**Walking hobby robot, sold as a kit**

**Who it is for**
- Hobbyists from about 14 years up, and school clubs, who want to build a two-legged robot and then make it perform.
- It falls over often. Owners must be able to exchange any broken piece singly, and buy spare drives in an ordinary hobby shop.

**What it does**
- Walks, stands on one foot, kicks, punches, dances and turns its head, on a smooth table indoors.
- Takes its orders from a phone by Wi-Fi, with no cable attached.
- Looks like a small armoured hero with one eye. A light on its chest shows that it is on.

**Targets**
- Height: 260 mm at most, standing straight.
- Mass: 600 g at most, ready to run.
- Payload: 50 g in a hand at arm's length.
- Running time: 20 minutes of mixed play.
- Charging: from a 5 V, 1 A USB phone charger, with the robot closed and switched off.
- Handling loads, without damage: 50 N down on the crown, 20 N sideways on the head, 50 N on the chest, 5 N on a hand.
- The energy store is closed in, and a push on the chest must not press on it.
- No lead may be nipped by a joint.

**Building it**
- The buyer has a small cross-head screwdriver and glue, and doesn't solder.

**Business**
- 5,000 kits a year, at a middle price. Cost matters, but loose joints would lose us the customer.
- We make plastic hobby models. We have no metal shop and no staff to assemble robots, and each new tool has to earn its keep.

# The design

## What one foot has to carry

I budget 0.5 kg, so the robot weighs 4.9 N. The hard case is standing on one foot.

- **Sideways.** The hip roll axes stand 23.4 mm from the middle. Upright on one leg, that hip holds 4.9 × 0.0234 = 0.115 N m.
- **Fore and aft.** A drive that holds 0.1 N m for long can have the whole weight 0.1 / 4.9 = 20 mm from its axis.
- **Arm.** 50 g at 95 mm asks 0.047 N m. The arm's own weight adds about 0.014.

## Choosing the drives and the axes

| Choice | Taken | Alternative, and why it loses |
|---|---|---|
| Drive | Metal-gear micro servo, 13.4 g | A standard-size hobby servo weighs about 40 g; 17 of them weigh 680 g, over the limit alone |
| Leg | Five axes: hip roll and pitch, knee, ankle pitch and roll | Without ankle roll, the sole tips onto its edge as the leg sways. Hip yaw adds two servos that the listed moves don't need |
| Thigh | 35.5 mm | At 45 mm, a squat with level thighs asks 4.9 / 2 × 0.045 = 0.11 N m of each knee; at 35.5 mm it is 0.087 |
| Joint | Fork held on both sides | A single horn puts every side load on the servo's short output bearing |

Ten leg servos, six in the arms and one in the neck make 17, or 228 g. On 5.5 V each gives 0.2 N m stalled and about 0.1 for long.

| Axis | Range, degrees | Needs, N m |
|---|---|---|
| Hip roll | 10 in, 60 out | 0.115 upright on one leg |
| Hip pitch | 90 forward, 35 back | within 0.1 if the weight stays within 20 mm |
| Knee | 41 forward, 100 back | the same |
| Ankle pitch | 50 each way | the same |
| Ankle roll | 30 each way | 0.14 at the sole's outer edge (4.9 × 0.029), briefly |
| Shoulder pitch, roll | 180 forward, 70 back; 0 to 150 | 0.061 |
| Elbow | 90 each way | 0.024 for the payload |
| Head | 80 each way | friction only |

Hip roll is over its lasting torque but under its peak. So the stored moves lean torso and arms over the standing leg. I estimate 0.085 N m then, and 0.105 for the moment of the first lift; both are to be tested. The soles start 7.9 mm from the middle, so a short sway brings the weight over one of them.

## One joint, used again and again

A servo drops into a box up to its ears and is held by two screws. A 7 mm peg stands under the box, in line with the output. The next link is a fork, 32.6 mm inside. One cheek has a moulded spline socket and the other a 7.25 mm bore for the peg, so the two supports stand about 31 mm apart.

From peg end to spline tip is 33.5 mm, which doesn't pass between the cheeks. The fork is therefore closed round the servo, with a cheek screwed on. A tenon with 0.1 mm of play locates that cheek, since its screw holes have 0.2 mm.

The socket replaces a loose horn. At stall its teeth carry 0.2 / 0.0022 = 91 N on 20 × 0.3 × 2.2 mm, or 7 MPa, which is low for ABS if all teeth share it; wear is to be tested.

The head and the shoulder pitch have no room for a second cheek. Their 10.4 mm hubs run 0.2 mm above the servo's tower, whose rim takes the tilt.

## Fitting pack, boards and five servos into the torso

The frame holds the hip, shoulder and head servos. The 7.4 V, 1,000 mAh pack lies in a bay that is shut on five sides, and the chest shuts the sixth. A foam pad between pack and chest would hand every push on, so a strap of 0.5 mm polypropylene, screwed to two bosses on the frame, holds the pack. The grid of ribs inside the chest ends 1.3 mm before the strap. Taken as a flat 2 mm plate of 50 by 63 mm that only rests on its edges, with a stiffness of 1,700 N mm, the chest bends 0.014 × 50 × 50² / 1,700 = 1.0 mm under 50 N at its middle.

The controller board stands on four posts at the back, so each of its plugs is reached from behind. It has Wi-Fi, a fuse and two 5.5 V supplies. Ten stalled leg servos take 6.4 A of 8 A, and the other seven 4.5 A of 5 A. The controller can take the last 0.5 A, so the servos' cut-off must act sooner there or that supply must grow. The charger board sits in the back cover with its USB socket facing out. It feeds the pack by the pack's balance lead, so the switch can be off.

## Leads that cross moving joints

Each servo has a flat lead of 3.1 by 1 mm. On the legs, leads are woven through hooks on the plates' edges, with a slack loop at each joint. Behind the knee they lie inside the fork, clear of the plates' closing corners. The hip roll plugs, 7.8 mm wide, pass back through a way in the pelvis that is 8.2 mm at its narrowest.

## Plastic pieces for 5,000 kits

Bent metal brackets need a shop that we don't have, and printing is slow for 40,000 drive cheeks a year. Moulding suits both volume and trade. To save tools, one drive cheek serves eight places, one upper arm serves both sides, and two mirrored cross blocks serve both ankles and, upside down, both hips. That leaves 25 different mouldings.

| Pieces | Material | Process, and what it asks |
|---|---|---|
| Torso frame, back cover, chest | ABS | Moulded; walls mostly of 1.2 to 2 mm, 0.7° draft; slides for the frame's shoulder and head seats; chest sprayed gold |
| Upper arms, forearms, knees, cross blocks, feet | ABS | Moulded; pockets narrow toward their floors |
| Cheeks, leg plates, shoulder and thigh bars | ABS | Moulded; each hook is open to one face, so it needs no slide |
| Head dome, neck plate, eye rim, eye disc | ABS | Moulded; rim sprayed gold, but for the disc's seat. For push fits, the rim has six small ribs that bite up to 0.1 mm, and the disc is 0.06 mm wider than its seat, whose tool is trimmed after the first shots |
| Chest lens | Clear blue PC | Moulded |
| Controller and charger boards | FR4 | Four and two layers, soldered before packing |

Servos, pack, pads, strap, lamp, connectors and 107 screws are bought.

## Building and mending

1. Screw the hip and shoulder servos into the frame.
2. Slide in the pack, pass its plug back through the head servo's empty pocket, and screw the strap over the pack. Then fit that servo.
3. Fit and plug the controller. From here each servo is driven to its centre before a link goes on its spline.
4. Build and hang the legs, then the arms.
5. Fit the chest, plug in the limbs, close the back cover, and fit the head.

A broken plate comes off by its own screws, and a servo in a limb once its driven cheek and the back cover are off. Eye rim and disc are pushed out from inside the dome. Lens and lamp are glued, and are exchanged together. A new pack is slow work: chest, strap, back cover, controller board, head and head servo must all come off. That stays open until the plug has a way out past the head servo.

## Check against the brief

Three changes named below aren't in the model yet: the lamp is still glued into its lens, it is listed without lead and plug, and the pads are still stuck to the pack.

| Target | Verdict |
|---|---|
| 260 mm high | Met: 234 mm |
| 600 g | Not shown yet: about 500 g by estimate, of which servos and pack are 284 g; the rest is to be weighed |
| 50 g in a hand | Met for torque, 0.061 of 0.1 N m; the hand doesn't grip, so the load is hung or tied on, if the buyer agrees, who is still to be asked |
| Walk, kick, punch, dance, one foot, head turn | To be tested; upright on one leg overloads the hip roll for long holds, so these must lean over the foot |
| 20 minutes | To be tested; the pack allows 3 A on average |
| USB charging, closed and off | To be tested with common plugs; the socket's mouth lies 0.9 mm inside the cover's face |
| Chest light | Met: the lamp takes 10 mA of the arms' supply, ahead of the servos' cut-off |
| Phone by Wi-Fi | To be tested, once its program is written |
| 50 N on the crown | To be tested; with 55 N on two legs, knees more than 7 mm out of line fold |
| 20 N on the head | To be tested; it tilts the hub with 20 × 20.6 / 4.6 = 90 N on one M2 screw |
| 50 N on the chest, pack not pressed | Strength to be tested; pack's clearance not shown, since the bend of 1.0 mm in 1.3 mm of air leaves out the lens's hole and tolerances; it must be measured under load. The strap's hold in falls is to be tested |
| 5 N on a hand | To be tested; a hanging arm gives way at 0.2 / 0.095 = 2.1 N |
| Pack closed in | Met: the frame shuts five sides and the chest the sixth |
| Leads not nipped | To be tested over all ranges |
| Screwdriver and glue | Met for screws, all cross-head, and boards, which come soldered. The lamp is listed bare, and must be ordered with lead and plug |
| Spare drives from a hobby shop | To be tested; a spare needs the 20-tooth spline, the M2 thread and 270 degrees |
| Any piece exchanged singly | Missed where pieces are glued or soldered: lens and lamp; pack and pads; boards with their sockets and switch. Glue would add dome, eye rim and disc to these, so rim and disc are push fits, to be tested in falls. The lamp must become one too, but bought lamps differ by a tenth or two in diameter and a hard grip can crack the PC, so a soft sleeve has to be worked out. The pads must go in without glue, held by the bay, which squeezes them by a third; whether they stay in place as the pack slides in is to be tested. Would the buyer take a soldered board as one piece? |
| No loose joints, despite falls | To be tested; the pegs' 0.25 mm of play and the servos' backlash have to be added up at hand and sole |
| One-eyed armoured hero | Met: gold chest armour and a single 30.6 mm eye |
| Middle price, tools that earn their keep | Not costed; 17 servos and the tools for 25 mouldings have to be priced |

The weakest spot is the shoulder pitch. With the arm out sideways, 5 N backward on the hand acts 116 mm from the servo's tower, and no joint can yield to it. That puts 5 × 116 / 4.6 = 126 N on the spline screw. Two more limits remain: the supplies would overheat and shut down if all 17 servos stayed stalled, and the robot goes limp when it is switched off. The first isn't left to happen so near the pack: the controller measures the supplies' current and, when it stays near stall, cuts the servos off behind the supplies, since it runs on the arms' supply itself. The delay has to be tested, and the robot then drops.

design.py (build123d, millimetres) builds the pieces and their assembly, and ends with product, the parts list, where each made piece names the folder of its shop programs. Its other words: bodies: what moves as one, the first standing still; joins: how the copies of a body hold; joints: a tree, each at 0 in the pose drawn; stops: copies that meet at the end of a range; cables: drawn only; order: each copy with the way it comes from, and how far; show: about six seconds of the product at work; yearly: how many are made in a year; spec: the ratings, loads, sizes and flows of such a product; drives: what moves each axis; tools: tool points with their payload; balances: it walks, flies, swims or balances. Part 1 of 3:

FILE: design.py
"""RoboHero, a biped kit with 17 servos: moulded holders and forks, a gold chest and a one-eyed head."""
import math
from functools import cache

from build123d import *


DRAFT = 0.7
SLOPE = math.tan(math.radians(DRAFT))
WALL = 1.5
LEAD_IN = 0.3
INSIDE_R = 0.7  # where two walls meet
SHUT_OFF = 3.5  # the lean of an edge along which the mould's halves shut on each other
SHUT_SLOPE = math.tan(math.radians(SHUT_OFF))

# Micro servo. A joint's z is its axis, with z = 0 in the middle of the fork; x runs along the case.
SERVO_L, SERVO_W, SERVO_MID = 23, 12, 6.2
SERVO_BASE, EAR_Z, SERVO_DECK, TOWER_Z, SPLINE_TOP = -11.3, 3.7, 10.7, 14.7, 17.7
EAR_SPAN, EAR_T, EAR_PITCH = 32, 1.5, 27.8
EAR_HOLES = (SERVO_MID - EAR_PITCH / 2, SERVO_MID + EAR_PITCH / 2)
TOWER_D, SHAFT_D = 10.6, 4
SPLINE_D, SPLINE_ROOT, SPLINE_TEETH, SPLINE_TAPPED = 4.7, 4.1, 20, 4.5  # 20-tooth micro servo spline
LEAD_X, WIRE_D, WIRE_PITCH = 14.9, 1.0, 1.05

# Screws: thread-forming, in pilots of 0.8 d
SCREW_D, SCREW_L, SHORT_L, PILOT_D, CLEAR_D, WELL_D = 1.7, 8, 6, 1.36, 1.9, 3.8
EAR_SCREW_D, EAR_PILOT_D, PILOT_DEPTH = 2, 1.6, 5.1
SPLINE_SCREW_D, SPLINE_SCREW_L, SPLINE_CLEAR_D = 2, 5, 2.2  # the M2 thread of a metal-gear micro servo's shaft

# Holders and forks
FLOOR_Z, FLOOR_T = -12.8, 1.4
HOLDER_DEPTH = EAR_Z - FLOOR_Z
HOLDER_L, HOLDER_W = 26.6, 15.2
POCKET_L, POCKET_W, POCKET_DEPTH = 23.8, 12.8, 15.3  # 23.4 x 12.4 at its floor, which lies 0.3 under the case
SLOT_L, SLOT_W = 3.2, 9
FLANGE_T, BOSS_D = 1.8, 4.2
PEG_D, PEG_L, PEG_PLAY = 7, 3, 0.25
RING_D, RING_H, HUB_D, HUB_H = 11, 3.2, 8.4, 1.4
THRUST_D = 10.4  # a hub without an idler runs 0.2 above the servo's tower, whose rim takes its tilt
FORK, PLATE_T, PLATE_W, SCREW_Y = 16.3, 3.5, 12.4, 4.2
BAR_T, BAR_WEB, CORNER_R = 4.2, 2, 2
TENON_T, TENON_W, TENON_H, TENON_PLAY = 1.4, 4.4, 1.4, 0.1  # locates and clocks a plate on its bar
SPIGOT_D, SPIGOT_H, SPIGOT_PLAY = 3.4, 1, 0.2  # locates a torso shell at each of its screws
MARK_D, MARK_DEPTH = 1.8, 0.25
CHEEK_REACH = 17.3
CLIP_GAP, CLIP_T, CLIP_L, CLIP_ARM, CLIP_UNDER = 1.4, 1.1, 3.2, 1.3, 2.4

# Legs
HIP_X, CROSS, THIGH, SHIN, ANKLE_Z = 23.4, 22, 35.5, 35.5, 9.3
ROLL_IN = 2.5
BLOCK_FRONT, BLOCK_REAR, BLOCK_STEP, BLOCK_FACET = -9.9, 24, 2.1, 4
BLOCK_RAMP, BLOCK_TIP_R = (3, 5.8), 6  # the front cheek steps forward between these two distances from the pitch axis
ROLL_Y = BLOCK_REAR - FORK
KNEE_BAR, KNEE_BAR_T = 11.2, 5.2
SOLE_IN, SOLE_OUT, HEEL_OUT, SOLE_TOE, SOLE_HEEL, SOLE_R = 15.5, 29, 24, 36, 32.5, 5
SOLE_T, HEEL_T, SOLE_EDGE, SOLE_BEVEL = 2.6, 1.2, 1.1, 2.8

# Arms
SHOULDER_X, SHOULDER_Y, SHOULDER_Z, UPPER_ARM, FOREARM = 56.3, 2.5, 53, 46, 49
SHOULDER_SERVO_X = SHOULDER_X - CHEEK_REACH - BAR_T / 2 - FORK
ARM_W, IDLER_T = 15.6, 3
FOREARM_OUTLINE = [(15.2, -6.4, 0.8), (28.8, -7, 4), (34.8, -2.2, 4), (43.2, -1.8, 4), (47.4, -4.2, 1.2), (FOREARM + 0.6, -1.2, 1.5), (43, 3, 12), (35, 4.3, 20), (19.5, 6.3, 10), (15.2, 6.4, 0.8)]
FOREARM_HOLLOW = [(19.6, -5.1), (28.3, -5.5, 2.5), (34.2, -0.7, 5), (42, -0.45), (42, 1.6), (35, 2.8, 15), (19.6, 4.7)]
FOREARM_NOTCH = [(21, 2), (16.7, 2), (16.7, -2), (21, -2)]

# Torso: origin between the hip roll axes
TORSO_X, TORSO_FRONT, TORSO_REAR = 33, ROLL_Y + FLOOR_Z, ROLL_Y + EAR_Z
FRAME_TOP, SILL_Z, SHELL_LOW, SHELL_TOP, SHELL_R = 63.2, 28.2, 9, 64, 3
PELVIS_LOW, PELVIS_R, SEAT_END_X = -8.4, 3, 17.8
ARCH_IN, ARCH_OUT, ARCH_FRONT, ARCH_R = 12.6, 28.4, -1.2, 5  # an opening under each hip servo
HIP_WAY_W = 8.6  # the hip roll servos' plugs pass through the pelvis here
EAR_SEAT_X = SHOULDER_SERVO_X + EAR_Z
CHEST_SCREWS = [(s * x, z) for x, z in ((16.5, 60.7), (30.1, 12.2)) for s in (-1, 1)]
BACK_SCREWS = [(s * x, z) for x, z in ((16.5, 60.7), (29, 13)) for s in (-1, 1)]
RIB_X, RIB_END, RIB_TOP, RIB_H = 27.3, 20.2, 61.6, 9  # ribs on the frame's front that bear a push on the head
BACK_Y, BACK_R = 40.5, 4
ARM_NOTCH_Y, ARM_NOTCH_Z, ARM_NOTCH_W, LEG_NOTCH_X, LEG_NOTCH_Y = 32, 55.5, 7, 20, 23.4
TUBE_R, VENTS, VENT_PITCH, VENT_W, VENT_Z = 3, 7, 4, 1.8, (40, 54)
BATTERY, BATTERY_AT = (52, 30, 18), (0, -6, 19.5)  # two 903048 cells
BATTERY_PAD, PAD_ROOM = (40, 14, 1.5), 1  # behind and above the pack, squeezed by a third
STRAP_T, STRAP_W, STRAP_GAP = 0.5, 8, 1.3  # across the pack's front; the gap lets the chest bend without touching it
STRAP_SCREWS = [(s * 29.1, 22) for s in (-1, 1)]
BAY_X, BAY_WALL = BATTERY[0] / 2 + 0.4, 1.2
PACK_FRONT = BATTERY_AT[1] - BATTERY[1] / 2
BAY_FRONT, BAY_REAR = PACK_FRONT - STRAP_T - STRAP_GAP, BATTERY_AT[1] + BATTERY[1] / 2 + PAD_ROOM
BAY_FLOOR, BAY_ROOF = BATTERY_AT[2] - BATTERY[2] / 2, BATTERY_AT[2] + BATTERY[2] / 2 + PAD_ROOM
GRID_RIBS, GRID_PITCH, GRID_T = 9, 4.6, 1.3  # the chest's end wall of the battery bay
HEAD_Y, HEAD_Z, HEAD_R, HEAD_WALL = 3, 65.3, 25, 1.8
DOME_Z, COLLAR_R, COLLAR_H, BEAD_H, NECK_R = 19, 26.1, 5, 3.8, 23.7
HEAD_SCREW_X, HEAD_SCREW_Z, HEAD_PAD_Y = 6, 3, 26
HEAD_NOSE_H, NECK_T, CHANNEL_W, NECK_FLAT = 7, 2.4, 14.2, 23.3
GLUE_GAP = 0.12
GRIP, GRIP_D = 0.1, 0.8  # ribs that bridge the same gap, and bite, make a push fit
DISC_GRIP = 0.06  # the eye disc is this much wider than its seat
EYE_D, EYE_FRONT, EYE_SPIGOT_D, DISC_D, DISC_T, DISC_SEAT = 30.6, 27.5, 24, 21.5, 1.5, 25.3
LENS_D, LENS_Z, LENS_SEAT, LENS_SCREW_X, LENS_HUB, LAMP_D = 18.2, 37.2, -25.4, 12.5, 3, 5

# Chest armour: it stands on the plane y = CHEST_Y, and its face is curved across by CHEST_R.
CHEST_Y, CHEST_R, CHEST_WALL, BEVEL, PLATE_EDGE = -16.5, 300, 2, 2.4, 0.6
CHEST_CURVE = [(-16, -19.7), (-8, -21.3), (7, -25.9), (18, -29.2), (25, -30.5), (36, -31.4), (44, -30.7), (48.6, -29.6)]  # z, y
CHEST_SLOPE_END = (69, -20.2)
PANEL_CURVE = [(20, -30.4), (25, -31.3), (36, -32.2), (44, -31.5), (52, -28.5), (61, -23)]
PANEL = [(7.6, 35), (11.6, 23.6), (25.2, 40.9), (18.4, 49.8), (11.6, 54.7), (6, 57.9)]
# Half of the Y-shaped plate, from the tongue up: x, z of its edge, of the foot of its bevel, and of its base
TONGUE = [(0, -12.2, 0, -13.1, 0, -13.9), (6.3, -10.9, 8.6, -11.2, 10.6, -11.5), (10.7, -8.2, 14.3, -7.5, 17.4, -6.9)]
FLANK = [TONGUE[-1], (9.6, 0, 12.7, 0, 19.8, 0.6), (9.8, 8.4, 12.2, 7.8, 20.4, 6.4), (13.6, 16.6, 15.2, 15.2, 22, 11), (20, 21.2, 20.9, 19.6, 25, 14.6),
         (27, 26.2, 27.9, 24.8, 30.6, 20), (33, 32, 34.2, 30.9, 38, 27), (36.8, 37.8, 38.1, 37, 42, 34.6), (39.4, 43.8, 40.3, 44, 43, 44.2)]
COLLAR = [FLANK[-1], (32, 48.2, 32.1, 48.4, 32.4, 49), (29.6, 60.3, 29.8, 60.5, 30.2, 60.8), (18.2, 66.7, 18.1, 66.9, 18, 67.1),
          (17.4, 64.4, 17.3, 64.5, 17.2, 64.7), (14, 63.1, 13.9, 63.2, 13.7, 63.4), (13.2, 59.1, 13.1, 59.2, 12.9, 59.5)]
RELIEF_X, RELIEF_DEPTH, RELIEF_UNDER = (15.5, 19), 1.2, 1  # behind each peak of the collar, and under the head's rim
PLATE_ROOM = [(5.5, -9.6), (8.8, -7), (8, 2), (8.5, 9.5), (12.5, 17.5), (19, 22.6), (26, 27.4), (31.7, 32.6), (31.7, 46.2), (30.2, 47.4), (27.9, 59.2), (22.4, 62), (19.8, 62), (19.8, 57.4)]
TONGUE_ROOM = [(6.6, -10.2, 5, -9.2), (14.6, -6.2, 8, -6.6), (16.4, 3, 7.6, 3)]  # x, z at its mouth and at its floor
THROAT, THROAT_DEPTH = [(10.8, 54), (14.6, 58.2), (12, 61)], 0.6
# The belly: a front that lies behind the plate's bevel, and beyond its ridge a side and a lower facet. Rows: x, z of the ridge and of the base.
BELLY_CURVE = [(0, -22.4), (6, -24.3), (12, -25.9), (18, -27.2), (25, -28.2), (36, -29), (42, -28.6)]
BELLY_LOWER = [(0, 5, 0, -1.4), (12, 5.8, 16, -0.3), (18.6, 7.6, 24, 1.5), (24.6, 10.6, 30, 4.8)]
BELLY_SIDE = [BELLY_LOWER[-1], (30.6, 19.6, 38.6, 16.2), (34.2, 28.6, 45, 26), (37, 37.4, 49, 36.6)]
# Each side is one flat flank that runs back into the skirt; a buttress stands on it, from the wing's tip down. Points are x, y, z.
FLANK_FACE = [(TORSO_X, CHEST_Y, 12.6), (TORSO_X, -9.5, 26), (37.6, -25.7, 36)]
BUTTRESS_H, BUTTRESS = 0.7, [(-36, 26), (-10, 26), (-6.4, 33), (-6.4, 56), (-36, 56)]  # y, z
BUTTRESS_FOOT = [*FLANK_FACE[1:], (36.4, -9.5, 36)]
BUTTRESS_TOP = [(33.6, -7.4, 31.4), (TORSO_X, CHEST_Y, 48), (39.8, -27.6, 43.8)]
WING_CORE, WING_FLOOR = [(0, 32.6), (2.2, 37), (2.2, 44.6), (0, 46.2)], -25.6  # hollows each wing from behind, beside the skirt
WING_LIP = (-8.6, -15.4, -20, -17.3)  # y at each corner of that hollow, where its lip ends in a square land

# Controller board, on four posts of the frame, in its own coordinates: as seen from behind, y is the torso's z
BOARD_Y, BOARD_T, BOARD_EDGE = 15.9, 1.6, 30.8
BOARD_OUTLINE = [(25.2, 12), (25.2, 16.7), (BOARD_EDGE, 16.7), (BOARD_EDGE, 56.8), (12.4, 56.8), (12.4, 61.6)]
BOARD_HOLES = [(s * 22, z) for z in (15, 54) for s in (-1, 1)]
PIN_PITCH, HEADER_PITCH, HEADER_H, PLUG_H = 2.54, 3.7, 2.5, 14  # hobby servo plug, 2.54 pitch
LEG_ROW, ARM_ROW = 19.5, 28.4
LEG_JOINTS = ("hip roll", "hip pitch", "knee", "ankle pitch", "ankle roll")
ARM_JOINTS = ("shoulder pitch", "shoulder roll", "elbow")
SIDES = {"right": -1, "left": 1}
HEADERS = {"head yaw": (0, ARM_ROW),
           **{f"{side} {j}": (-s * (k + 0.5) * HEADER_PITCH, LEG_ROW) for side, s in SIDES.items() for k, j in enumerate(LEG_JOINTS)},
           **{f"{side} {j}": (-s * (k + 1) * HEADER_PITCH, ARM_ROW) for side, s in SIDES.items() for k, j in enumerate(ARM_JOINTS)}}
BATTERY_SOCKET, LAMP_SOCKET = (-24.5, 30), (26.4, 29.8)
VH_PITCH, PH_PITCH = 3.96, 2
PIN_D, PIN_L, TAIL_L = 0.8, 6, 3
SWITCH, KNOB, SWITCH_TRAVEL, GUARD_H = (3.6, 9, 3.5), (3.5, 2, 1.6), 2, 1.9
SWITCH_AT = (SWITCH[0] / 2 - BOARD_EDGE, 40)  # under the board, facing the robot's left

# Charger board, on two bosses inside the back cover, in the same coordinates
CHARGER_Y = 32.8
CHARGER_OUTLINE = [(20, 42), (20, 56.4), (12.2, 56.4), (12.2, 61.6)]
CHARGER_HOLES = [(s * 17, 50) for s in (-1, 1)]
BALANCE_SOCKET, JACK_AT = (12.2, 50), (0, 58.2)  # the one under the board, the other facing backward through the cover
JACK, JACK_MOUTH = (7.5, 2.5, 5.2), (6.9, 1.85)  # USB 2.0 micro-B receptacle, upright
JACK_TABS = [(-2.8, 1.075, 1.2, 0.5), (2.8, 1.075, 1.2, 0.5), (0, -1.075, 1.6, 0.5)]  # x, y, length and width of the slots for its shell

LEAN = -9.4
HEAD_YAW = 4
POSE = {"right": {"hip roll": 15.6, "hip pitch": 13, "knee": -18.6, "shoulder pitch": -175, "shoulder roll": 138.4, "elbow": 86},
        "left": {"hip roll": 5, "hip pitch": 28.2, "knee": -40.5, "shoulder pitch": 7.7, "shoulder roll": 37.2, "elbow": -78.3}}
# A servo turns through 270. Each link goes on a centred servo in the middle of its range, to the nearest tooth; the phone trims
# away the 9 that this may leave, and every range still ends short of the servo's own stop.
RANGE = {"head yaw": (-80, 80), "shoulder pitch": (-180, 70), "shoulder roll": (0, 150), "elbow": (-90, 90),
         "hip roll": (-10, 60), "hip pitch": (-90, 35), "knee": (-41, 100), "ankle pitch": (-50, 50), "ankle roll": (-30, 30)}


# Sketches and features that several pieces share

def across_y(y):
    """The plane at y whose sketch coordinates are x and z; it faces forward."""
    return Plane.XZ.offset(-y)


def from_behind(y):
    """The plane at y that faces backward; its sketch coordinates are -x and z."""
    return Plane((0, y, 0), (-1, 0, 0), (0, 1, 0))


def both_sides(half):
    """A closed outline from its half at positive x."""
    return [*half, *[(-x, *rest) for x, *rest in reversed(half) if x]]


def outline(points, plane=Plane.XY):
    """A polygon; a third number rounds that corner."""
    with BuildSketch(plane) as sketch:
        turning = sum(a[0] * b[1] - a[1] * b[0] for a, b in zip(points, [*points[1:], points[0]]))
        Polygon(*[p[:2] for p in points][::1 if turning > 0 else -1], align=None)
        for x, y, radius in (p for p in points if len(p) > 2):
            fillet(sketch.vertices().sort_by_distance((x, y, 0))[0], radius)
    return sketch.sketch


def patch(x0, x1, y0, y1, plane=Plane.XY, radius=0):
    corners = [(x0, y0), (x1, y0), (x1, y1), (x0, y1)]
    return outline([(*c, radius) for c in corners] if radius else corners, plane)


def discs(places, d, plane=Plane.XY):
    with BuildSketch(plane) as sketch:
        with Locations(*places):
            Circle(d / 2)
    return sketch.sketch


def slot(x0, x1, width, plane=Plane.XY):
    with BuildSketch(plane) as sketch:
        with Locations(((x0 + x1) / 2, 0)):
            SlotOverall(x1 - x0, width)
    return sketch.sketch


def spline_section(play, plane):
    radii = (SPLINE_D / 2 + play, SPLINE_ROOT / 2 + play)
    turns = [k * math.pi / SPLINE_TEETH for k in range(2 * SPLINE_TEETH)]
    return outline([(radii[k % 2] * math.cos(t), radii[k % 2] * math.sin(t)) for k, t in enumerate(turns)], plane)


def turned(profile, plane=Plane.XY, mode=Mode.ADD):
    """Revolves (radius, height) points about the plane's z."""
    section = Plane(plane.origin, plane.x_dir, -plane.y_dir)
    revolve(outline(profile, section), Axis(plane.origin, plane.z_dir), mode=mode)


def cored(sketch, depth, radius=INSIDE_R):
    """The room of a drafted pocket, whose floor runs into its walls with a radius."""
    face = sketch.face()
    with BuildPart() as room:
        extrude(sketch, depth, taper=DRAFT)
        fillet(room.edges().group_by(Axis(face.center(), face.normal_at() * depth))[-1], radius)
    return room.part


def pilots(places, plane, d=PILOT_D):
    """Blind screw pilots under the plane."""
    extrude(discs(places, d + PILOT_DEPTH * SLOPE, plane), -PILOT_DEPTH, taper=DRAFT, mode=Mode.SUBTRACT)


def tenon(plane):
    """Stands on a bar's end, between its two pilots, which lie along the plane's y."""
    x, y = TENON_T / 2, TENON_W / 2
    extrude(patch(-x, x, -y, y, plane), TENON_H - LEAD_IN)
    extrude(patch(-x, x, -y, y, plane.offset(TENON_H - LEAD_IN)), LEAD_IN, taper=35)


def bar_end(plane):
    """Where a plate is screwed on."""
    tenon(plane)
    pilots([(0, -SCREW_Y), (0, SCREW_Y)], plane)


def spigots(places, plane):
    """Round bosses on the plane, each with a pilot."""
    extrude(discs(places, SPIGOT_D, plane), SPIGOT_H - LEAD_IN)
    extrude(discs(places, SPIGOT_D, plane.offset(SPIGOT_H - LEAD_IN)), LEAD_IN, taper=40)
    pilots(places, plane.offset(SPIGOT_H))


def spigot_seats(places, plane):
    """Counterbores and screw holes in a shell that stands on the plane."""
    extrude(discs(places, SPIGOT_D + SPIGOT_PLAY, plane), SPIGOT_H + 0.1, mode=Mode.SUBTRACT)
    extrude(discs(places, CLEAR_D, plane), SPIGOT_H + WALL, mode=Mode.SUBTRACT)


def dimple(place, plane):
    extrude(discs([place], MARK_D, plane), -MARK_DEPTH, taper=30, mode=Mode.SUBTRACT)


@cache
def pocket_room(depth):
    """The room for a servo's case, with its lead-in."""
    x0, x1, y, rim = SERVO_MID - POCKET_L / 2, SERVO_MID + POCKET_L / 2, POCKET_W / 2, Plane.XY.offset(EAR_Z)
    with BuildPart() as room:
        extrude(patch(x0, x1, -y, y, rim), -depth, taper=DRAFT)
        extrude(patch(x0 - LEAD_IN, x1 + LEAD_IN, -y - LEAD_IN, y + LEAD_IN, rim), -2 * LEAD_IN, taper=45)
    return room.part


def servo_pocket(plane, depth):
    add(plane * pocket_room(depth), mode=Mode.SUBTRACT)
    pilots([(x, 0) for x in EAR_HOLES], plane.offset(EAR_Z), EAR_PILOT_D)


def servo_seat(plane=Plane.XY):
    """Pocket, ear pilots, lead slot and the hollow idler peg."""
    servo_pocket(plane, POCKET_DEPTH)
    floor, r = plane.offset(FLOOR_Z), PEG_D / 2
    extrude(patch(LEAD_X - SLOT_L / 2, LEAD_X + SLOT_L / 2, -SLOT_W / 2, SLOT_W / 2, floor), FLOOR_T + 0.1, mode=Mode.SUBTRACT)
    turned([(0, 0), (r, 0), (r, LEAD_IN - PEG_L), (r - LEAD_IN, -PEG_L), (0, -PEG_L)], floor)
    turned([(0, FLOOR_T), (r - 1.3, FLOOR_T), (r - 1.4, FLOOR_T - PEG_L), (0, FLOOR_T - PEG_L)], floor, Mode.SUBTRACT)


def flanged_holder(plane=Plane.XY):
    """A servo box with a flange under the ears."""
    rim, y = plane.offset(EAR_Z), HOLDER_W / 2
    extrude(patch(SERVO_MID - HOLDER_L / 2, SERVO_MID + HOLDER_L / 2, -y, y, rim, 0.8), -HOLDER_DEPTH, taper=DRAFT)
    extrude(patch(SERVO_MID - EAR_SPAN / 2, SERVO_MID + EAR_SPAN / 2, -y, y, rim, 0.8), -FLANGE_T, taper=DRAFT)


def drive_hub(plane=Plane.XY, d=HUB_D):
    """Spline socket and screw hole in a cheek whose inner face is the plane."""
    r, h = SPLINE_D / 2, HUB_H
    extrude(discs([(0, 0)], d, plane), -h, taper=DRAFT)
    extrude(spline_section(0.01, plane.offset(-h)), h + SPLINE_TOP - FORK, mode=Mode.SUBTRACT)
    turned([(0, -h), (r + LEAD_IN, -h), (r - 0.5, LEAD_IN + 0.5 - h), (0, LEAD_IN + 0.5 - h)], plane, Mode.SUBTRACT)
    extrude(discs([(0, 0)], SPLINE_CLEAR_D, plane), BAR_T, mode=Mode.SUBTRACT)


def idler_ring(plane=Plane.XY):
    """The bearing for a holder's peg, on a cheek whose inner face is the plane."""
    r, outer = (PEG_D + PEG_PLAY) / 2, RING_D / 2
    turned([(r, 0.2), (outer, 0.2), (outer - 0.1, -RING_H), (r + LEAD_IN, -RING_H), (r, LEAD_IN - RING_H)], plane)


def square_ended_plate(reach):
    """A fork's cheek: round at the pivot, with two screw holes at reach."""
    y, end = PLATE_W / 2, reach + BAR_T / 2
    with BuildSketch() as sketch:
        with BuildLine():
            FilletPolyline((0, -y), (end, -y), (end, y), (0, y), radius=CORNER_R)
            ThreePointArc((0, y), (-y, 0), (0, -y))
        make_face()
    extrude(sketch.sketch, PLATE_T, taper=1)
    screw_holes(reach)


def screw_holes(x):
    """Two screw holes, and between them the blind mortise for the bar's tenon."""
    u, v = (TENON_T + TENON_PLAY) / 2, (TENON_W + TENON_PLAY) / 2
    extrude(discs([(x, -SCREW_Y), (x, SCREW_Y)], CLEAR_D), PLATE_T, mode=Mode.SUBTRACT)
    extrude(patch(x - u, x + u, -v, v), TENON_H + 0.2, mode=Mode.SUBTRACT)


def window(sketch):
    extrude(Pos(0, 0, PLATE_T) * sketch, -PLATE_T, taper=1, mode=Mode.SUBTRACT)


def clip_ends(x, length):
    """All that lies between a clip's ends, which lean away from the plate's inner face."""
    lean = PLATE_T * SHUT_SLOPE
    ends = [(x + s * (length / 2 - back), z) for s in (-1, 1) for back, z in ((lean, -PLATE_T), (0, 0), (lean, PLATE_T))[::s]]
    with BuildPart() as between:
        extrude(outline(ends, Plane.XZ), PLATE_W, both=True)
    return between.part


def cable_clips(edge, clips):
    """Hooks on one edge of a plate, open to the inner and the outer face in turn, that a flat lead is woven through."""
    y0, y1, y2 = PLATE_W / 2, PLATE_W / 2 + CLIP_GAP, PLATE_W / 2 + CLIP_GAP + CLIP_T
    for x, length, outer in clips:
        if outer:
            hook = [(y0 - 0.5, PLATE_T), (y2 - 0.1, PLATE_T), (y2, 0), (y1, 0), (y1, PLATE_T - CLIP_ARM), (y0 - 0.5, PLATE_T - CLIP_ARM)]
        else:
            hook = [(y0 - 1.3, 0), (y0 - 1.25, -CLIP_UNDER), (y2 - 0.05, -CLIP_UNDER), (y2, 0), (y2 - 0.05, 2), (y1 + 0.05, 2), (y1, CLIP_ARM - CLIP_UNDER), (y0, CLIP_ARM - CLIP_UNDER), (y0, 0)]
        with BuildPart(mode=Mode.PRIVATE) as clip:
            extrude(outline([(edge * y, z) for y, z in hook], Plane.YZ.offset(x)), length, both=True)
            add(clip_ends(x, length), mode=Mode.INTERSECT)
        add(clip.part)


THIGH_CLIPS = [(10, CLIP_L, False), (THIGH / 2, 7.6, True), (THIGH - 10, CLIP_L, False)]
SHIN_CLIPS = [(8.6, CLIP_L, False), (13.8, CLIP_L, True), (19, CLIP_L, False)]


# Forks

def make_drive_cheek():
    with BuildPart() as cheek:
        square_ended_plate(CHEEK_REACH)
        window(patch(6.3, 13.2, -2.4, 2.4, radius=0.8))
        dimple((4.3, 0), Plane.XY.offset(PLATE_T))
        drive_hub()
    return cheek.part


def make_idler_cheek():
    with BuildPart() as cheek:
        square_ended_plate(CHEEK_REACH)
        window(patch(6.3, 13.2, -2.4, 2.4, radius=0.8))
        dimple((4.3, 0), Plane.XY.offset(PLATE_T))
        idler_ring()
    return cheek.part


def make_outer_thigh_plate():
    with BuildPart() as plate:
        extrude(slot(-PLATE_W / 2, THIGH + PLATE_W / 2, PLATE_W), PLATE_T, taper=1)
        screw_holes(THIGH / 2)
        for x in (6, THIGH - 13.6):
            window(slot(x, x + 7.6, 3.6))
        for x in (0, THIGH):
            drive_hub(Plane((x, 0, 0)))
        cable_clips(-1, THIGH_CLIPS)
    return plate.part


def make_inner_thigh_plate():
    with BuildPart() as plate:
        extrude(slot(-PLATE_W / 2, THIGH + PLATE_W / 2, PLATE_W), PLATE_T, taper=1)
        screw_holes(THIGH / 2)
        dimple((7.7, 0), Plane.XY.offset(PLATE_T))
        for x in (0, THIGH):
            idler_ring(Plane((x, 0, 0)))
        for edge in (-1, 1):
            cable_clips(edge, THIGH_CLIPS)
    return plate.part


def shin_plate(pivot):
    with BuildPart() as plate:
        square_ended_plate(SHIN - KNEE_BAR)
        window(slot(6.2, 21, 4))
        pivot()
        for edge in (-1, 1):
            cable_clips(edge, SHIN_CLIPS)
    return plate.part


def make_outer_shin_plate():
    return shin_plate(drive_hub)


def make_inner_shin_plate():
    return shin_plate(idler_ring)


def bar_section(plane, thick=BAR_T + 0.2):
    """An H whose flanges take the screws."""
    x, y, groove, web = thick / 2, PLATE_W / 2, SCREW_Y - 2.1, BAR_WEB / 2
    return outline([(x, y, 0.5), (-x, y, 0.5), (-x, groove), (-web, groove), (-web, -groove), (-x, -groove),
                    (-x, -y, 0.5), (x, -y, 0.5), (x, -groove), (web, -groove), (web, groove), (x, groove)], plane)


def make_thigh_bar():
    with BuildPart() as bar:
        for way in (1, -1):
            extrude(bar_section(Plane.XY), way * FORK, taper=DRAFT)
            bar_end(Plane((0, 0, way * FORK), (1, 0, 0), (0, 0, way)))
    return bar.part


def make_shoulder_bar():
    y, top = PLATE_W / 2, Plane.XY.offset(BAR_T)
    with BuildPart() as bar:
        extrude(outline([(-y, 0), (y, 0), (y - 0.1, BAR_T), (0.1 - y, BAR_T)], Plane.YZ), FORK, both=True)
        drive_hub(d=THRUST_D)
        extrude(discs([(0, 0)], WELL_D + 0.4, top), PLATE_T - BAR_T, mode=Mode.SUBTRACT)
        for s in (1, -1):
            cored = [(4.8, -4.7), (10, -4.7), (10, -2.2), (FORK - WALL, -2.2), (FORK - WALL, 2.2), (10, 2.2), (10, 4.7), (4.8, 4.7)]
            extrude(outline([(s * u, v) for u, v in cored], top), 1.8 - BAR_T, taper=1, mode=Mode.SUBTRACT)
            bar_end(Plane((s * FORK, 0, BAR_T / 2), (0, 0, 1), (s, 0, 0)))
    return bar.part


# Holders

@cache
def make_cross_block_a():
    """Left ankle and right hip: holds a pitch servo and carries the front cheek of the roll fork."""
    facet, y, inner = math.tan(math.radians(BLOCK_FACET)), HOLDER_W / 2, ROLL_Y - FORK
    levels = [(z, abs(z + ROLL_IN)) for z in (FLOOR_Z, -ROLL_IN, EAR_Z)]
    with BuildPart() as block:
        sections = []
        for z, off in levels:
            face = BLOCK_FRONT + off * facet
            sections.append(outline([(face + 0.1, 0), (face + 0.1, 0.1 - BLOCK_RAMP[0]), (face - BLOCK_STEP, -BLOCK_RAMP[1]), (face - BLOCK_STEP, -CROSS - PLATE_W),
                                     (inner - off * SLOPE, -CROSS - PLATE_W), (inner - off * SLOPE, 0)], Plane.XY.offset(z)))
        loft(sections, ruled=True)
        with BuildSketch(Plane.YZ) as cheek:
            with Locations((-CROSS, -ROLL_IN)):
                Circle(BLOCK_TIP_R)
            Polygon((-CROSS, -ROLL_IN - BLOCK_TIP_R), (0, -9.8), (0, EAR_Z), (-y, EAR_Z), (-CROSS, BLOCK_TIP_R - ROLL_IN), align=None)
        extrude(cheek.sketch, -BLOCK_REAR, mode=Mode.INTERSECT)
        loft([patch(BLOCK_FRONT + off * facet, BLOCK_REAR, off * SLOPE - y, y - off * SLOPE, Plane.XY.offset(z)) for z, off in levels], ruled=True)
        servo_seat()
        idler_ring(Plane((inner, -CROSS, -ROLL_IN), (0, 0, 1), (-1, 0, 0)))
        rear = Plane.YZ.offset(BLOCK_REAR)
        bar_end(rear.shift_origin((BLOCK_REAR, CHEEK_REACH - CROSS, -ROLL_IN)))
        cored = [(-2.9, FLOOR_Z + FLOOR_T), (y - FLOOR_T, FLOOR_Z + FLOOR_T), (y - FLOOR_T, EAR_Z - FLOOR_T), (2, EAR_Z - FLOOR_T), (2, -2.7), (-2.9, -2.7)]
        extrude(outline(cored, rear), -4.7, taper=1, mode=Mode.SUBTRACT)
    return block.part


def make_cross_block_b():
    return mirror(make_cross_block_a(), Plane.XZ)


@cache
def make_left_knee():
    """The knee servo's holder with the bar that the shin plates are screwed to."""
    x, groove, top, web, rim = PLATE_W / 2, SCREW_Y - 2.1, HOLDER_W / 2 + 0.8, BAR_WEB / 2, Plane.XY.offset(EAR_Z)
    section = bar_section(Plane((0, KNEE_BAR, EAR_Z), (0, 1, 0), (0, 0, 1)), KNEE_BAR_T)
    with BuildPart() as knee:
        flanged_holder()
        for ear in EAR_HOLES:  # a round-ended boss under each ear
            turned([(0, 0), (BOSS_D / 2 - 0.1, 0), (BOSS_D / 2 - 0.2, -PILOT_DEPTH - 1.2, 1.3), (0, -PILOT_DEPTH - 1.2)], Plane((ear, 0, EAR_Z)))
        neck = both_sides([(x, HOLDER_W / 2 - 0.8), (x, KNEE_BAR - web), (groove, KNEE_BAR - web), (groove, top)])
        extrude(outline(neck, rim), -HOLDER_DEPTH, taper=DRAFT)
        for way in (1, -1):
            extrude(section, way * FORK - EAR_Z, taper=DRAFT)
            bar_end(Plane((0, KNEE_BAR, way * FORK), (0, 1, 0), (0, 0, way)))
        servo_seat()
    return knee.part


def make_right_knee():
    return mirror(make_left_knee(), Plane.XZ)


def foot_seat(s):
    return Plane((0, ROLL_Y, ANKLE_Z), (s, 0, 0), (0, 1, 0))


@cache
def make_left_foot():
    """A sole that thins toward its edges and its heel, with the ankle roll servo's holder on it."""
    toe_t, rim = SOLE_T - (SOLE_TOE + TORSO_REAR) * SLOPE, across_y(TORSO_REAR)
    with BuildPart() as foot:
        extrude(outline([(*p, SOLE_R) for p in ((-SOLE_IN, -SOLE_TOE), (SOLE_OUT, -SOLE_TOE), (HEEL_OUT, SOLE_HEEL), (-SOLE_IN, SOLE_HEEL))]), SOLE_EDGE, taper=3)
        extrude(foot.faces().sort_by(Axis.Z)[-1], SOLE_T - SOLE_EDGE, taper=math.degrees(math.atan2(SOLE_BEVEL, SOLE_T - SOLE_EDGE)))
        side = [(-SOLE_TOE, 0), (SOLE_HEEL, 0), (SOLE_HEEL, HEEL_T), (TORSO_REAR, SOLE_T), (-SOLE_TOE, toe_t)]
        extrude(outline(side, Plane.YZ), SOLE_TOE, both=True, mode=Mode.INTERSECT)
        flanged_holder(foot_seat(1))
        ribs = patch(SERVO_MID - EAR_SPAN / 2, SERVO_MID + EAR_SPAN / 2, SOLE_EDGE, ANKLE_Z + BOSS_D / 2, rim, 0.8)
        extrude(ribs, PILOT_DEPTH, taper=DRAFT)  # they take the ears' screws
        servo_seat(foot_seat(1))
    return foot.part


def make_right_foot():
    return mirror(make_left_foot(), Plane.YZ)


ARM_SEATS = (Plane.XY, Plane((UPPER_ARM, 0, 0), (-1, 0, 0), (0, 0, 1)))


def arm_grooves():
    """The waist between the two pockets."""
    mid, half, deep = UPPER_ARM / 2, 3.5, HOLDER_DEPTH - FLOOR_T
    with BuildPart() as grooves:
        for s in (-1, 1):
            loft([patch(mid - half + z * SHUT_SLOPE, mid + half - z * SHUT_SLOPE, s * (BOSS_D / 2 + z * SLOPE), s * (ARM_W / 2 + 1.5 - z * SHUT_SLOPE), Plane.XY.offset(EAR_Z - z))
                  for z in (0, deep)], ruled=True)
    return grooves.part


def make_upper_arm():
    end, y, mid, rim = EAR_SPAN / 2 - SERVO_MID, ARM_W / 2, UPPER_ARM / 2, Plane.XY.offset(EAR_Z)
    with BuildPart() as arm:
        extrude(patch(-end, UPPER_ARM + end, -y, y, rim, 0.8), -HOLDER_DEPTH, taper=DRAFT)
        for seat in ARM_SEATS:
            servo_seat(seat)
        add(arm_grooves(), mode=Mode.SUBTRACT)
        floor = Plane.XY.offset(FLOOR_Z)
        dimple((2 - end, y - 2), floor.reverse())
        extrude(discs([(mid, -3.9)], 2.2, floor), FLOOR_T, mode=Mode.SUBTRACT)  # for a cable tie
        extrude(patch(mid - 1.4, mid + 1.4, 2.8, y + 2, floor, 1.2), FLOOR_T, mode=Mode.SUBTRACT)
    return arm.part


@cache
def make_left_forearm():
    """A hollow hand, moulded in one with the elbow's idler cheek."""
    inner, r = Plane.XY.offset(-FORK), RING_D / 2 + 0.3
    with BuildPart() as forearm:
        body = outline(FOREARM_OUTLINE, inner)
        extrude(body, 2 * FORK, taper=DRAFT)
        cheek = [(-r, -r, r - 0.5), (*FOREARM_OUTLINE[0][:2], 50), *FOREARM_OUTLINE[1:-1], (*FOREARM_OUTLINE[-1][:2], 10), (-r, r, r - 0.5)]
        extrude(outline(cheek, inner), -IDLER_T, taper=DRAFT)
        outer = inner.offset(-IDLER_T)
        extrude(outline(FOREARM_HOLLOW, outer), 2 * FORK + IDLER_T, taper=DRAFT, mode=Mode.SUBTRACT)
        extrude(outline(FOREARM_NOTCH, outer), 2 * FORK + IDLER_T - WALL, taper=DRAFT, mode=Mode.SUBTRACT)
        idler_ring(Plane((0, 0, -FORK), (1, 0, 0), (0, 0, -1)))
        extrude(discs([(0, 0)], 2, inner), -IDLER_T, mode=Mode.SUBTRACT)
        bar_end(Plane((CHEEK_REACH, 0, FORK)))
    return forearm.part


def make_right_forearm():
    return mirror(make_left_forearm(), Plane.XZ)


# Torso

def hip_seat(s):
    return Plane((s * HIP_X, ROLL_Y, 0), (-s, 0, 0), (0, 1, 0))


def shoulder_seat(s):
    return Plane((s * SHOULDER_SERVO_X, SHOULDER_Y, SHOULDER_Z), (0, 0, -1), (s, 0, 0))


HEAD_SEAT = Plane((0, HEAD_Y, HEAD_Z - FORK), (0, -1, 0), (0, 0, 1))
HEAD_EAR_Z, HEAD_POCKET = HEAD_Z - FORK + EAR_Z, EAR_Z - SERVO_BASE + 0.5
NOSE_FRONT, NOSE_REAR = (HEAD_Y - SERVO_MID + s * EAR_SPAN / 2 for s in (-1, 1))


def head_channel():
    """The way down to the head servo's seat."""
    x, top = CHANNEL_W / 2, FRAME_TOP + 1
    with BuildPart() as channel:
        extrude(patch(-x, x, NOSE_FRONT - 1, NOSE_REAR + 1, Plane.XY.offset(top)), HEAD_EAR_Z - top, taper=DRAFT)
    return channel.part


def side_plane(s, x):
    """The plane at x on one side, facing outward; its sketch coordinates are s times y, and z."""
    return Plane((s * x, 0, 0), (0, s, 0), (s, 0, 0))


def shoulder_room(s):
    """The side window, the seat for a shoulder servo's ears, and the collar round its case."""
    def window(x, y0, y1, z0, z1, radius=0):
        return patch(*sorted((s * y0, s * y1)), z0, z1, side_plane(s, x), radius)

    mouth, front, back = TORSO_X + 1, TORSO_FRONT + FLOOR_T - 0.25, SHOULDER_Y + POCKET_W / 2
    low, top = (SHOULDER_Z - SERVO_MID + way * POCKET_L / 2 for way in (-1, 1))
    wall = front + (mouth - EAR_SEAT_X) * SLOPE
    with BuildPart() as room:
        add(cored(window(mouth, front - 0.05, TORSO_REAR + 2, SILL_Z, FRAME_TOP + 2, 1), BAY_X + BAY_WALL - mouth))
        extrude(window(mouth, front - 0.05, TORSO_REAR + 2, BAY_ROOF + BAY_WALL - 0.2, FRAME_TOP + 2, 1), EAR_SEAT_X - mouth, taper=DRAFT)
        extrude(window(EAR_SEAT_X, wall - 0.05, back, low, top), SEAT_END_X - 0.5 - EAR_SEAT_X, taper=DRAFT)
        extrude(window(EAR_SEAT_X, wall + 0.5, back + LEAD_IN, low - LEAD_IN, top + LEAD_IN), -2 * LEAD_IN, taper=45)
    return room.part


def battery_bay():
    """Shut on five sides, and open toward the chest."""
    flare = (BAY_REAR - TORSO_FRONT) * SLOPE
    with BuildPart() as bay:
        add(cored(patch(-BAY_X - flare, BAY_X + flare, BAY_FLOOR - flare, BAY_ROOF + flare / 2, across_y(TORSO_FRONT), INSIDE_R + flare), TORSO_FRONT - BAY_REAR, INSIDE_R - 0.1))
    return bay.part


def frame_block():
    """The frame's outside; below the chest it is rounded at the front, at its sides and underneath."""
    with BuildPart() as block:
        extrude(outline(both_sides([(TORSO_X, PELVIS_LOW, PELVIS_R + 0.5), (TORSO_X, FRAME_TOP, 0.8)]), across_y(TORSO_REAR)), HOLDER_DEPTH, taper=DRAFT)
        whole, waist = block.part, Plane.XY.offset(SHELL_LOW)
        split(bisect_by=waist, keep=Keep.BOTTOM)
        fillet(block.edges().group_by(Axis.Y)[0].sort_by(Axis.Z)[:-1], PELVIS_R)
        add(whole.split(waist, Keep.TOP))
    return block.part


def pelvis_arches():
    """The openings under the hip servos; they run out at the rear."""
    lean = (TORSO_REAR - ARCH_FRONT) * SHUT_SLOPE
    arch = [(ARCH_IN, TORSO_REAR), (ARCH_IN + lean, ARCH_FRONT, ARCH_R), (ARCH_OUT - lean, ARCH_FRONT, ARCH_R), (ARCH_OUT, TORSO_REAR)]
    with BuildPart() as arches:
        extrude(outline(arch, Plane.XY.offset(-SERVO_W / 2)), PELVIS_LOW + SERVO_W / 2 - 2)
        mirror(about=Plane.YZ)
    return arches.part


def make_torso_frame():
    """Pelvis, battery bay, the seats of the shoulder and head servos, and the board's posts."""
    rear, front, inside = across_y(TORSO_REAR), across_y(TORSO_FRONT), across_y(TORSO_FRONT + FLOOR_T)
    deep, y, deck, wall_x = HOLDER_DEPTH - FLOOR_T, HOLDER_W / 2, BAY_ROOF + BAY_WALL, TORSO_X - FLOOR_T
    case_top = SHOULDER_Z - SERVO_MID + POCKET_L / 2 + 0.2
    rib = [(RIB_X, 16), (RIB_X + WALL, 16), (RIB_X + WALL, RIB_TOP, WALL + INSIDE_R), (RIB_END, RIB_TOP), (RIB_END, RIB_TOP - WALL), (RIB_X, RIB_TOP - WALL, INSIDE_R)]
    with BuildPart() as frame:
        add(frame_block())
        for s in (-1, 1):
            extrude(outline([(s * u, *rest) for u, *rest in rib], front), RIB_H, taper=DRAFT)
        face = frame.faces().filter_by(Plane.XZ).sort_by(SortBy.AREA)[-2]  # the front, on which the ribs stand
        fillet([edge for root in face.inner_wires() for edge in root.edges()], INSIDE_R - 0.1)
        for s in (-1, 1):
            servo_seat(hip_seat(s))
        add(pelvis_arches(), mode=Mode.SUBTRACT)
        add(cored(patch(-3.8, 3.8, PELVIS_LOW + 2, -2.1, rear, 1), deep), mode=Mode.SUBTRACT)
        add(cored(patch(-BAY_X, BAY_X, y - 0.1, BAY_FLOOR - BAY_WALL + 0.1, rear, 0.9), deep, INSIDE_R - 0.1), mode=Mode.SUBTRACT)  # air between the hip servos and the battery
        extrude(patch(-HIP_WAY_W / 2, HIP_WAY_W / 2, 2.1, y + 1.2, rear, 0.8), HOLDER_DEPTH, taper=DRAFT, mode=Mode.SUBTRACT)  # way for the hip roll leads
        add(battery_bay(), mode=Mode.SUBTRACT)
        chamber = both_sides([(SEAT_END_X, deck, 1), (SEAT_END_X, case_top), (13.8, case_top), (13.8, FRAME_TOP - WALL, 1)])
        add(cored(outline(chamber, rear), deep), mode=Mode.SUBTRACT)
        extrude(patch(-16.5, 16.5, deck + 0.9, 38, front, 1), -FLOOR_T, mode=Mode.SUBTRACT)  # way for the leads of head, lamp and battery
        for s in (-1, 1):
            add(cored(patch(s * (BAY_X + BAY_WALL), s * wall_x, BACK_SCREWS[3][1] + BOSS_D / 2, SILL_Z - BAY_WALL, rear, 1), deep), mode=Mode.SUBTRACT)
            add(cored(patch(s * (BAY_X + BAY_WALL), s * wall_x, y - 0.1, BACK_SCREWS[3][1] - BOSS_D / 2, rear, 1), deep - 4), mode=Mode.SUBTRACT)
            add(shoulder_room(s), mode=Mode.SUBTRACT)
            pilots([(u, 0) for u in EAR_HOLES], shoulder_seat(s).offset(EAR_Z), EAR_PILOT_D)
        cradle = patch(-y - 0.4, y + 0.4, HEAD_EAR_Z - HEAD_NOSE_H, HEAD_EAR_Z + 1, inside)
        extrude(cradle, TORSO_FRONT + FLOOR_T - NOSE_FRONT, taper=DRAFT)
        extrude(cradle, TORSO_FRONT + FLOOR_T - NOSE_REAR, taper=DRAFT)
        webs = CHANNEL_W / 2 + WALL
        extrude(patch(-webs, webs, HEAD_EAR_Z - 2, FRAME_TOP - WALL / 2, inside), -deep, taper=DRAFT)
        add(head_channel(), mode=Mode.SUBTRACT)
        servo_pocket(HEAD_SEAT, HEAD_POCKET)
        extrude(discs(BOARD_HOLES, BOSS_D, from_behind(TORSO_REAR)), BOARD_Y - TORSO_REAR, taper=DRAFT)
        pilots(BOARD_HOLES, from_behind(BOARD_Y))
        extrude(discs(STRAP_SCREWS, BOSS_D, front), RIB_H, taper=DRAFT)
        extrude(discs(STRAP_SCREWS, PILOT_D + SHORT_L * SLOPE, front.offset(RIB_H)), -SHORT_L, taper=DRAFT, mode=Mode.SUBTRACT)
        spigots(CHEST_SCREWS, front)
        spigots(BACK_SCREWS, from_behind(TORSO_REAR))
    return frame.part


def back_body(inset):
    """The back cover's outside, or a body that lies inset within it."""
    with BuildPart() as body:
        extrude(patch(inset - TORSO_X, TORSO_X - inset, SHELL_LOW + inset, SHELL_TOP - inset, across_y(TORSO_REAR), BACK_R + 0.8 - inset), TORSO_REAR + inset - BACK_Y, taper=DRAFT)
        fillet(body.edges().group_by(Axis.Y)[-1], BACK_R - inset)
    return body.part


def cover_notches():
    """All are open to the rim, so that the cover goes on over leads that are plugged: for the legs, each arm and the switch."""
    rim, inner, outer, knob = from_behind(TORSO_REAR), TORSO_X - WALL - 2, TORSO_X + GUARD_H + 1, (SWITCH[1] - 1) / 2
    with BuildPart() as notches:
        extrude(patch(-LEG_NOTCH_X, LEG_NOTCH_X, SHELL_LOW - 1, SHELL_LOW + WALL + 1.5, rim), LEG_NOTCH_Y - TORSO_REAR, taper=SHUT_OFF)
        for s in (-1, 1):
            extrude(patch(s * inner, s * outer, ARM_NOTCH_Z - ARM_NOTCH_W / 2, ARM_NOTCH_Z + ARM_NOTCH_W / 2, rim), ARM_NOTCH_Y - TORSO_REAR, taper=SHUT_OFF)
        extrude(patch(-outer, -inner, SWITCH_AT[1] - knob, SWITCH_AT[1] + knob, rim), BOARD_Y + 0.4 - TORSO_REAR, taper=SHUT_OFF)
    return notches.part


def cover_room():
    """The back cover's hollow, between the tubes of its four screws and round the charger board's bosses."""
    (high_x, high_z), (low_x, low_z), x, top, low = BACK_SCREWS[1], BACK_SCREWS[3], TORSO_X - WALL, SHELL_TOP - WALL, SHELL_LOW + WALL
    half, round_r = TUBE_R, TUBE_R - 0.1
    section = [(low_x - half, low, 1.1), (low_x - half, low_z + half, round_r), (x, low_z + half, 1.1), (x, top, BACK_R + 0.8 - WALL),
               (high_x + half, top, 1.1), (high_x + half, high_z - half, round_r), (high_x - half, high_z - half, round_r), (high_x - half, top, 1.1)]
    seat, h, r = from_behind(CHARGER_Y + BOARD_T), BACK_Y - WALL - CHARGER_Y - BOARD_T, BOSS_D / 2
    with BuildPart() as room:
        add(cored(outline(both_sides(section), across_y(TORSO_REAR)), TORSO_REAR + WALL - BACK_Y))
        add(back_body(WALL - 0.1), mode=Mode.INTERSECT)
        for at in CHARGER_HOLES:
            boss = [(0, 0), (r, 0), (r + 0.1, h, INSIDE_R), (r + 1, h), (r + 1, h + 0.5), (0, h + 0.5)]
            turned(boss, seat.shift_origin(seat.from_local_coords(at)), Mode.SUBTRACT)
    return room.part


def make_back_cover():
    """A plain lid over the controller board and its plugs; it carries the charger board."""
    outside, rim = across_y(BACK_Y), from_behind(TORSO_REAR)
    with BuildPart() as cover:
        add(back_body(0))
        guard = [(TORSO_X - 1, TORSO_REAR), (TORSO_X + GUARD_H, TORSO_REAR), (TORSO_X + GUARD_H - 0.1, BOARD_Y + 1, 1), (TORSO_X - 1, BOARD_Y + 7)]
        for s in (-1, 1):  # the switch's knob lies between two ribs that stand higher
            extrude(outline(guard, Plane.XY.offset(SWITCH_AT[1] + s * (SWITCH[1] / 2 + 0.6))), 0.7, both=True)
        add(cover_room(), mode=Mode.SUBTRACT)
        pilots(CHARGER_HOLES, across_y(CHARGER_Y + BOARD_T))
        extrude(discs(BACK_SCREWS, WELL_D + 0.5, outside), BACK_Y - TORSO_REAR - WALL - SPIGOT_H, taper=DRAFT, mode=Mode.SUBTRACT)
        spigot_seats(BACK_SCREWS, rim)
        add(cover_notches(), mode=Mode.SUBTRACT)
        with BuildSketch(outside):
            with Locations((0, sum(VENT_Z) / 2)), GridLocations(VENT_PITCH, 0, VENTS, 1):
                SlotOverall(VENT_Z[1] - VENT_Z[0], VENT_W, rotation=90)
            with Locations(JACK_AT):
                RectangleRounded(JACK[0] + 1, JACK[1] + 1, 0.6)
        extrude(amount=WALL + 0.2, mode=Mode.SUBTRACT)
    return cover.part


def chest_face(curve, back=0, slope_end=None):
    """All that lies behind a face with this curve down its middle."""
    with BuildPart() as face:
        with BuildSketch(Plane.YZ):
            with BuildLine():
                points = [(y + back, z) for z, y in curve]
                Spline(*points)
                top = [(slope_end[1] + back, slope_end[0])] if slope_end else []
                Polyline(points[-1], *top, (0, (top or points)[-1][1]), (0, points[0][1]), points[0])
            make_face()
        axis = Axis((0, CHEST_R + min(y for z, y in curve), 0), (0, 0, 1))
        revolve(axis=axis, revolution_arc=20)
    return face.part.rotate(axis, -10)


def face_y(x, z, rows=(*CHEST_CURVE, CHEST_SLOPE_END)):
    (z0, y0), (z1, y1) = next(pair for pair in zip(rows, rows[1:]) if z <= pair[1][0])
    return y0 + (y1 - y0) * (z - z0) / (z1 - z0) + x * x / (2 * CHEST_R)


def curve(points):
    return Edge.make_spline(points, parameters=list(range(len(points))))

def rim(low, side, top, column, depth):
    """A closed rim through rows of the armour: one curve across its low end, one up each side, and straight lines round its top."""
    def at(row, s):
        return Vector(s * row[column], depth(*row[:2]), row[column + 1])
    across = [at(r, -1) for r in low[:0:-1]] + [at(r, 1) for r in low]
    corners = [at(r, 1) for r in top] + [at(r, -1) for r in top[::-1]]
    return Wire([curve(across), curve([at(r, 1) for r in side]), *[Edge.make_line(a, b) for a, b in zip(corners, corners[1:])], curve([at(r, -1) for r in side[::-1]])])


def breast_plate():
    """The Y-shaped plate, with its bevel."""
    rims = [(4, lambda x, z: CHEST_Y), (4, lambda x, z: CHEST_Y - PLATE_EDGE), (2, lambda x, z: face_y(x, z) + BEVEL), (0, lambda x, z: face_y(x, z) - 0.2), (0, lambda x, z: -40)]
    with BuildPart() as body:
        add(Solid.make_loft([rim(TONGUE, FLANK, COLLAR, *r) for r in rims], ruled=True))
        add(chest_face(CHEST_CURVE, 0, CHEST_SLOPE_END), mode=Mode.INTERSECT)
    return body.part


def belly(inset=0):
    """The belly's facets and front, or a body that lies inset within them."""
    back = inset * math.sqrt(2)
    rims = [(2, lambda x, z: CHEST_Y + back), (0, lambda x, z: face_y(x, z, BELLY_CURVE) + inset - 0.4), (0, lambda x, z: -40)]
    with BuildPart() as body:
        add(Solid.make_loft([rim(BELLY_LOWER, BELLY_SIDE, BELLY_SIDE[-1:], *r) for r in rims], ruled=True))
        add(chest_face(BELLY_CURVE, inset), mode=Mode.INTERSECT)
    return body.part


def chest_room(wall, wider=0):
    """The hollow of the armour; it begins behind the skirt's inside corner, so that the battery's shelf is smooth."""
    mouth = across_y(CHEST_Y + WALL + INSIDE_R + 0.3)
    with BuildPart() as room:
        plate = outline(both_sides(PLATE_ROOM), mouth)
        extrude(offset(plate, wider, kind=Kind.INTERSECTION, mode=Mode.PRIVATE) if wider else plate, 18, taper=DRAFT)
        loft([outline(both_sides([row[k:k + 2] for row in TONGUE_ROOM]), across_y(y - wider)) for k, y in ((0, CHEST_Y + 0.5), (2, CHEST_Y - 6))], ruled=True)
        add(chest_face(CHEST_CURVE, wall, CHEST_SLOPE_END), mode=Mode.INTERSECT)
        add(belly(wall))
        low, high = BAY_X + wider, TORSO_X - WALL - 0.1 + wider
        extrude(outline(both_sides([(low, -20), (low, 16 - wider), (high, 16 - wider, 1), (high, SHELL_TOP)]), mouth.offset(0.1)), 20, taper=DRAFT, mode=Mode.INTERSECT)
    return room.part


def facet(points, out=0):
    """The plane through three points on the left side, facing outward."""
    a, b, c = map(Vector, points)
    normal = (b - a).cross(c - a).normalized()
    return Plane(a, z_dir=normal if normal.X > 0 else -normal).offset(out)


@cache
def flank():
    """What the armour keeps on its left side: all within the flank, and the buttress."""
    root = Plane.YZ.offset(TORSO_X - 0.6)
    with BuildPart() as side:
        extrude(outline(BUTTRESS, root), 15)
        split(bisect_by=facet(FLANK_FACE, BUTTRESS_H), keep=Keep.BOTTOM)
        split(bisect_by=facet(BUTTRESS_FOOT), keep=Keep.BOTTOM)
        with BuildPart():
            extrude(patch(-36, -6.8, -10, 56, root), 15)
            split(bisect_by=facet(FLANK_FACE), keep=Keep.BOTTOM)
        split(bisect_by=facet(BUTTRESS_TOP), keep=Keep.BOTTOM)
    return side.part


def beside_flanks():
    """What lies outside both flanks, in front of the armour's plane."""
    x, front = TORSO_X + 0.1, -33
    with BuildPart() as beside:
        extrude(outline([(x, CHEST_Y), (x + 1.2, front), (52, front), (54, CHEST_Y)], Plane.XY.offset(-5)), SHELL_TOP)
        add(flank(), mode=Mode.SUBTRACT)
        mirror(about=Plane.YZ)
    return beside.part


def wing_cores():
    """The slot in each wing, and the room behind its lip."""
    skirt, back, depth = TORSO_X - (TORSO_FRONT - CHEST_Y) * SLOPE, across_y(TORSO_FRONT), TORSO_FRONT - WING_FLOOR
    lip = [(y, z) for y, (_, z) in zip(WING_LIP, WING_CORE)]
    low, high = lip[0][1], lip[-1][1]
    with BuildPart() as cores:
        extrude(patch(skirt, skirt + 4, low, high, back), depth, taper=DRAFT)
        extrude(outline([*lip, (TORSO_FRONT, high), (TORSO_FRONT, low)], Plane.YZ), 2 * TORSO_X, both=True, mode=Mode.INTERSECT)
        extrude(outline([(skirt + x, z) for x, z in WING_CORE], back), depth, taper=DRAFT)
        mirror(about=Plane.YZ)
    return cores.part


def collar_reliefs():
    """A rebate behind each peak of the collar, in which the head's bead turns freely."""
    with BuildPart() as reliefs:
        extrude(patch(*RELIEF_X, HEAD_Z - RELIEF_UNDER, HEAD_Z + BEAD_H, across_y(CHEST_Y)), RELIEF_DEPTH, taper=SHUT_OFF)
        mirror(about=Plane.YZ)
    return reliefs.part


def battery_stop():
    """The floor under the pack, and a grid of ribs whose edges lie in one plane before the strap."""
    face, depth = across_y(BAY_FRONT), 9
    floor, top = BAY_FLOOR - 0.2, BATTERY_AT[2] + BATTERY_PAD[1] / 2
    half = (GRID_RIBS - 1) * GRID_PITCH / 2
    with BuildPart() as stop:
        for k in range(GRID_RIBS):
            x = k * GRID_PITCH - half
            extrude(patch(x - GRID_T / 2, x + GRID_T / 2, floor - 0.5, top - 0.8, face.offset(depth)), -depth, taper=DRAFT)
        for z in (BATTERY_AT[2] - 2, top - 1.6):
            extrude(patch(-half, half, z - GRID_T / 2, z + GRID_T / 2, face.offset(depth)), -depth, taper=DRAFT)
        reach = TORSO_FRONT - BAY_FRONT + depth
        extrude(patch(-BAY_X - 2, BAY_X + 2, SHELL_LOW - (reach + CHEST_Y - TORSO_FRONT) * SLOPE, floor + reach * SLOPE, face.offset(depth)), -reach, taper=DRAFT)
    return stop.part
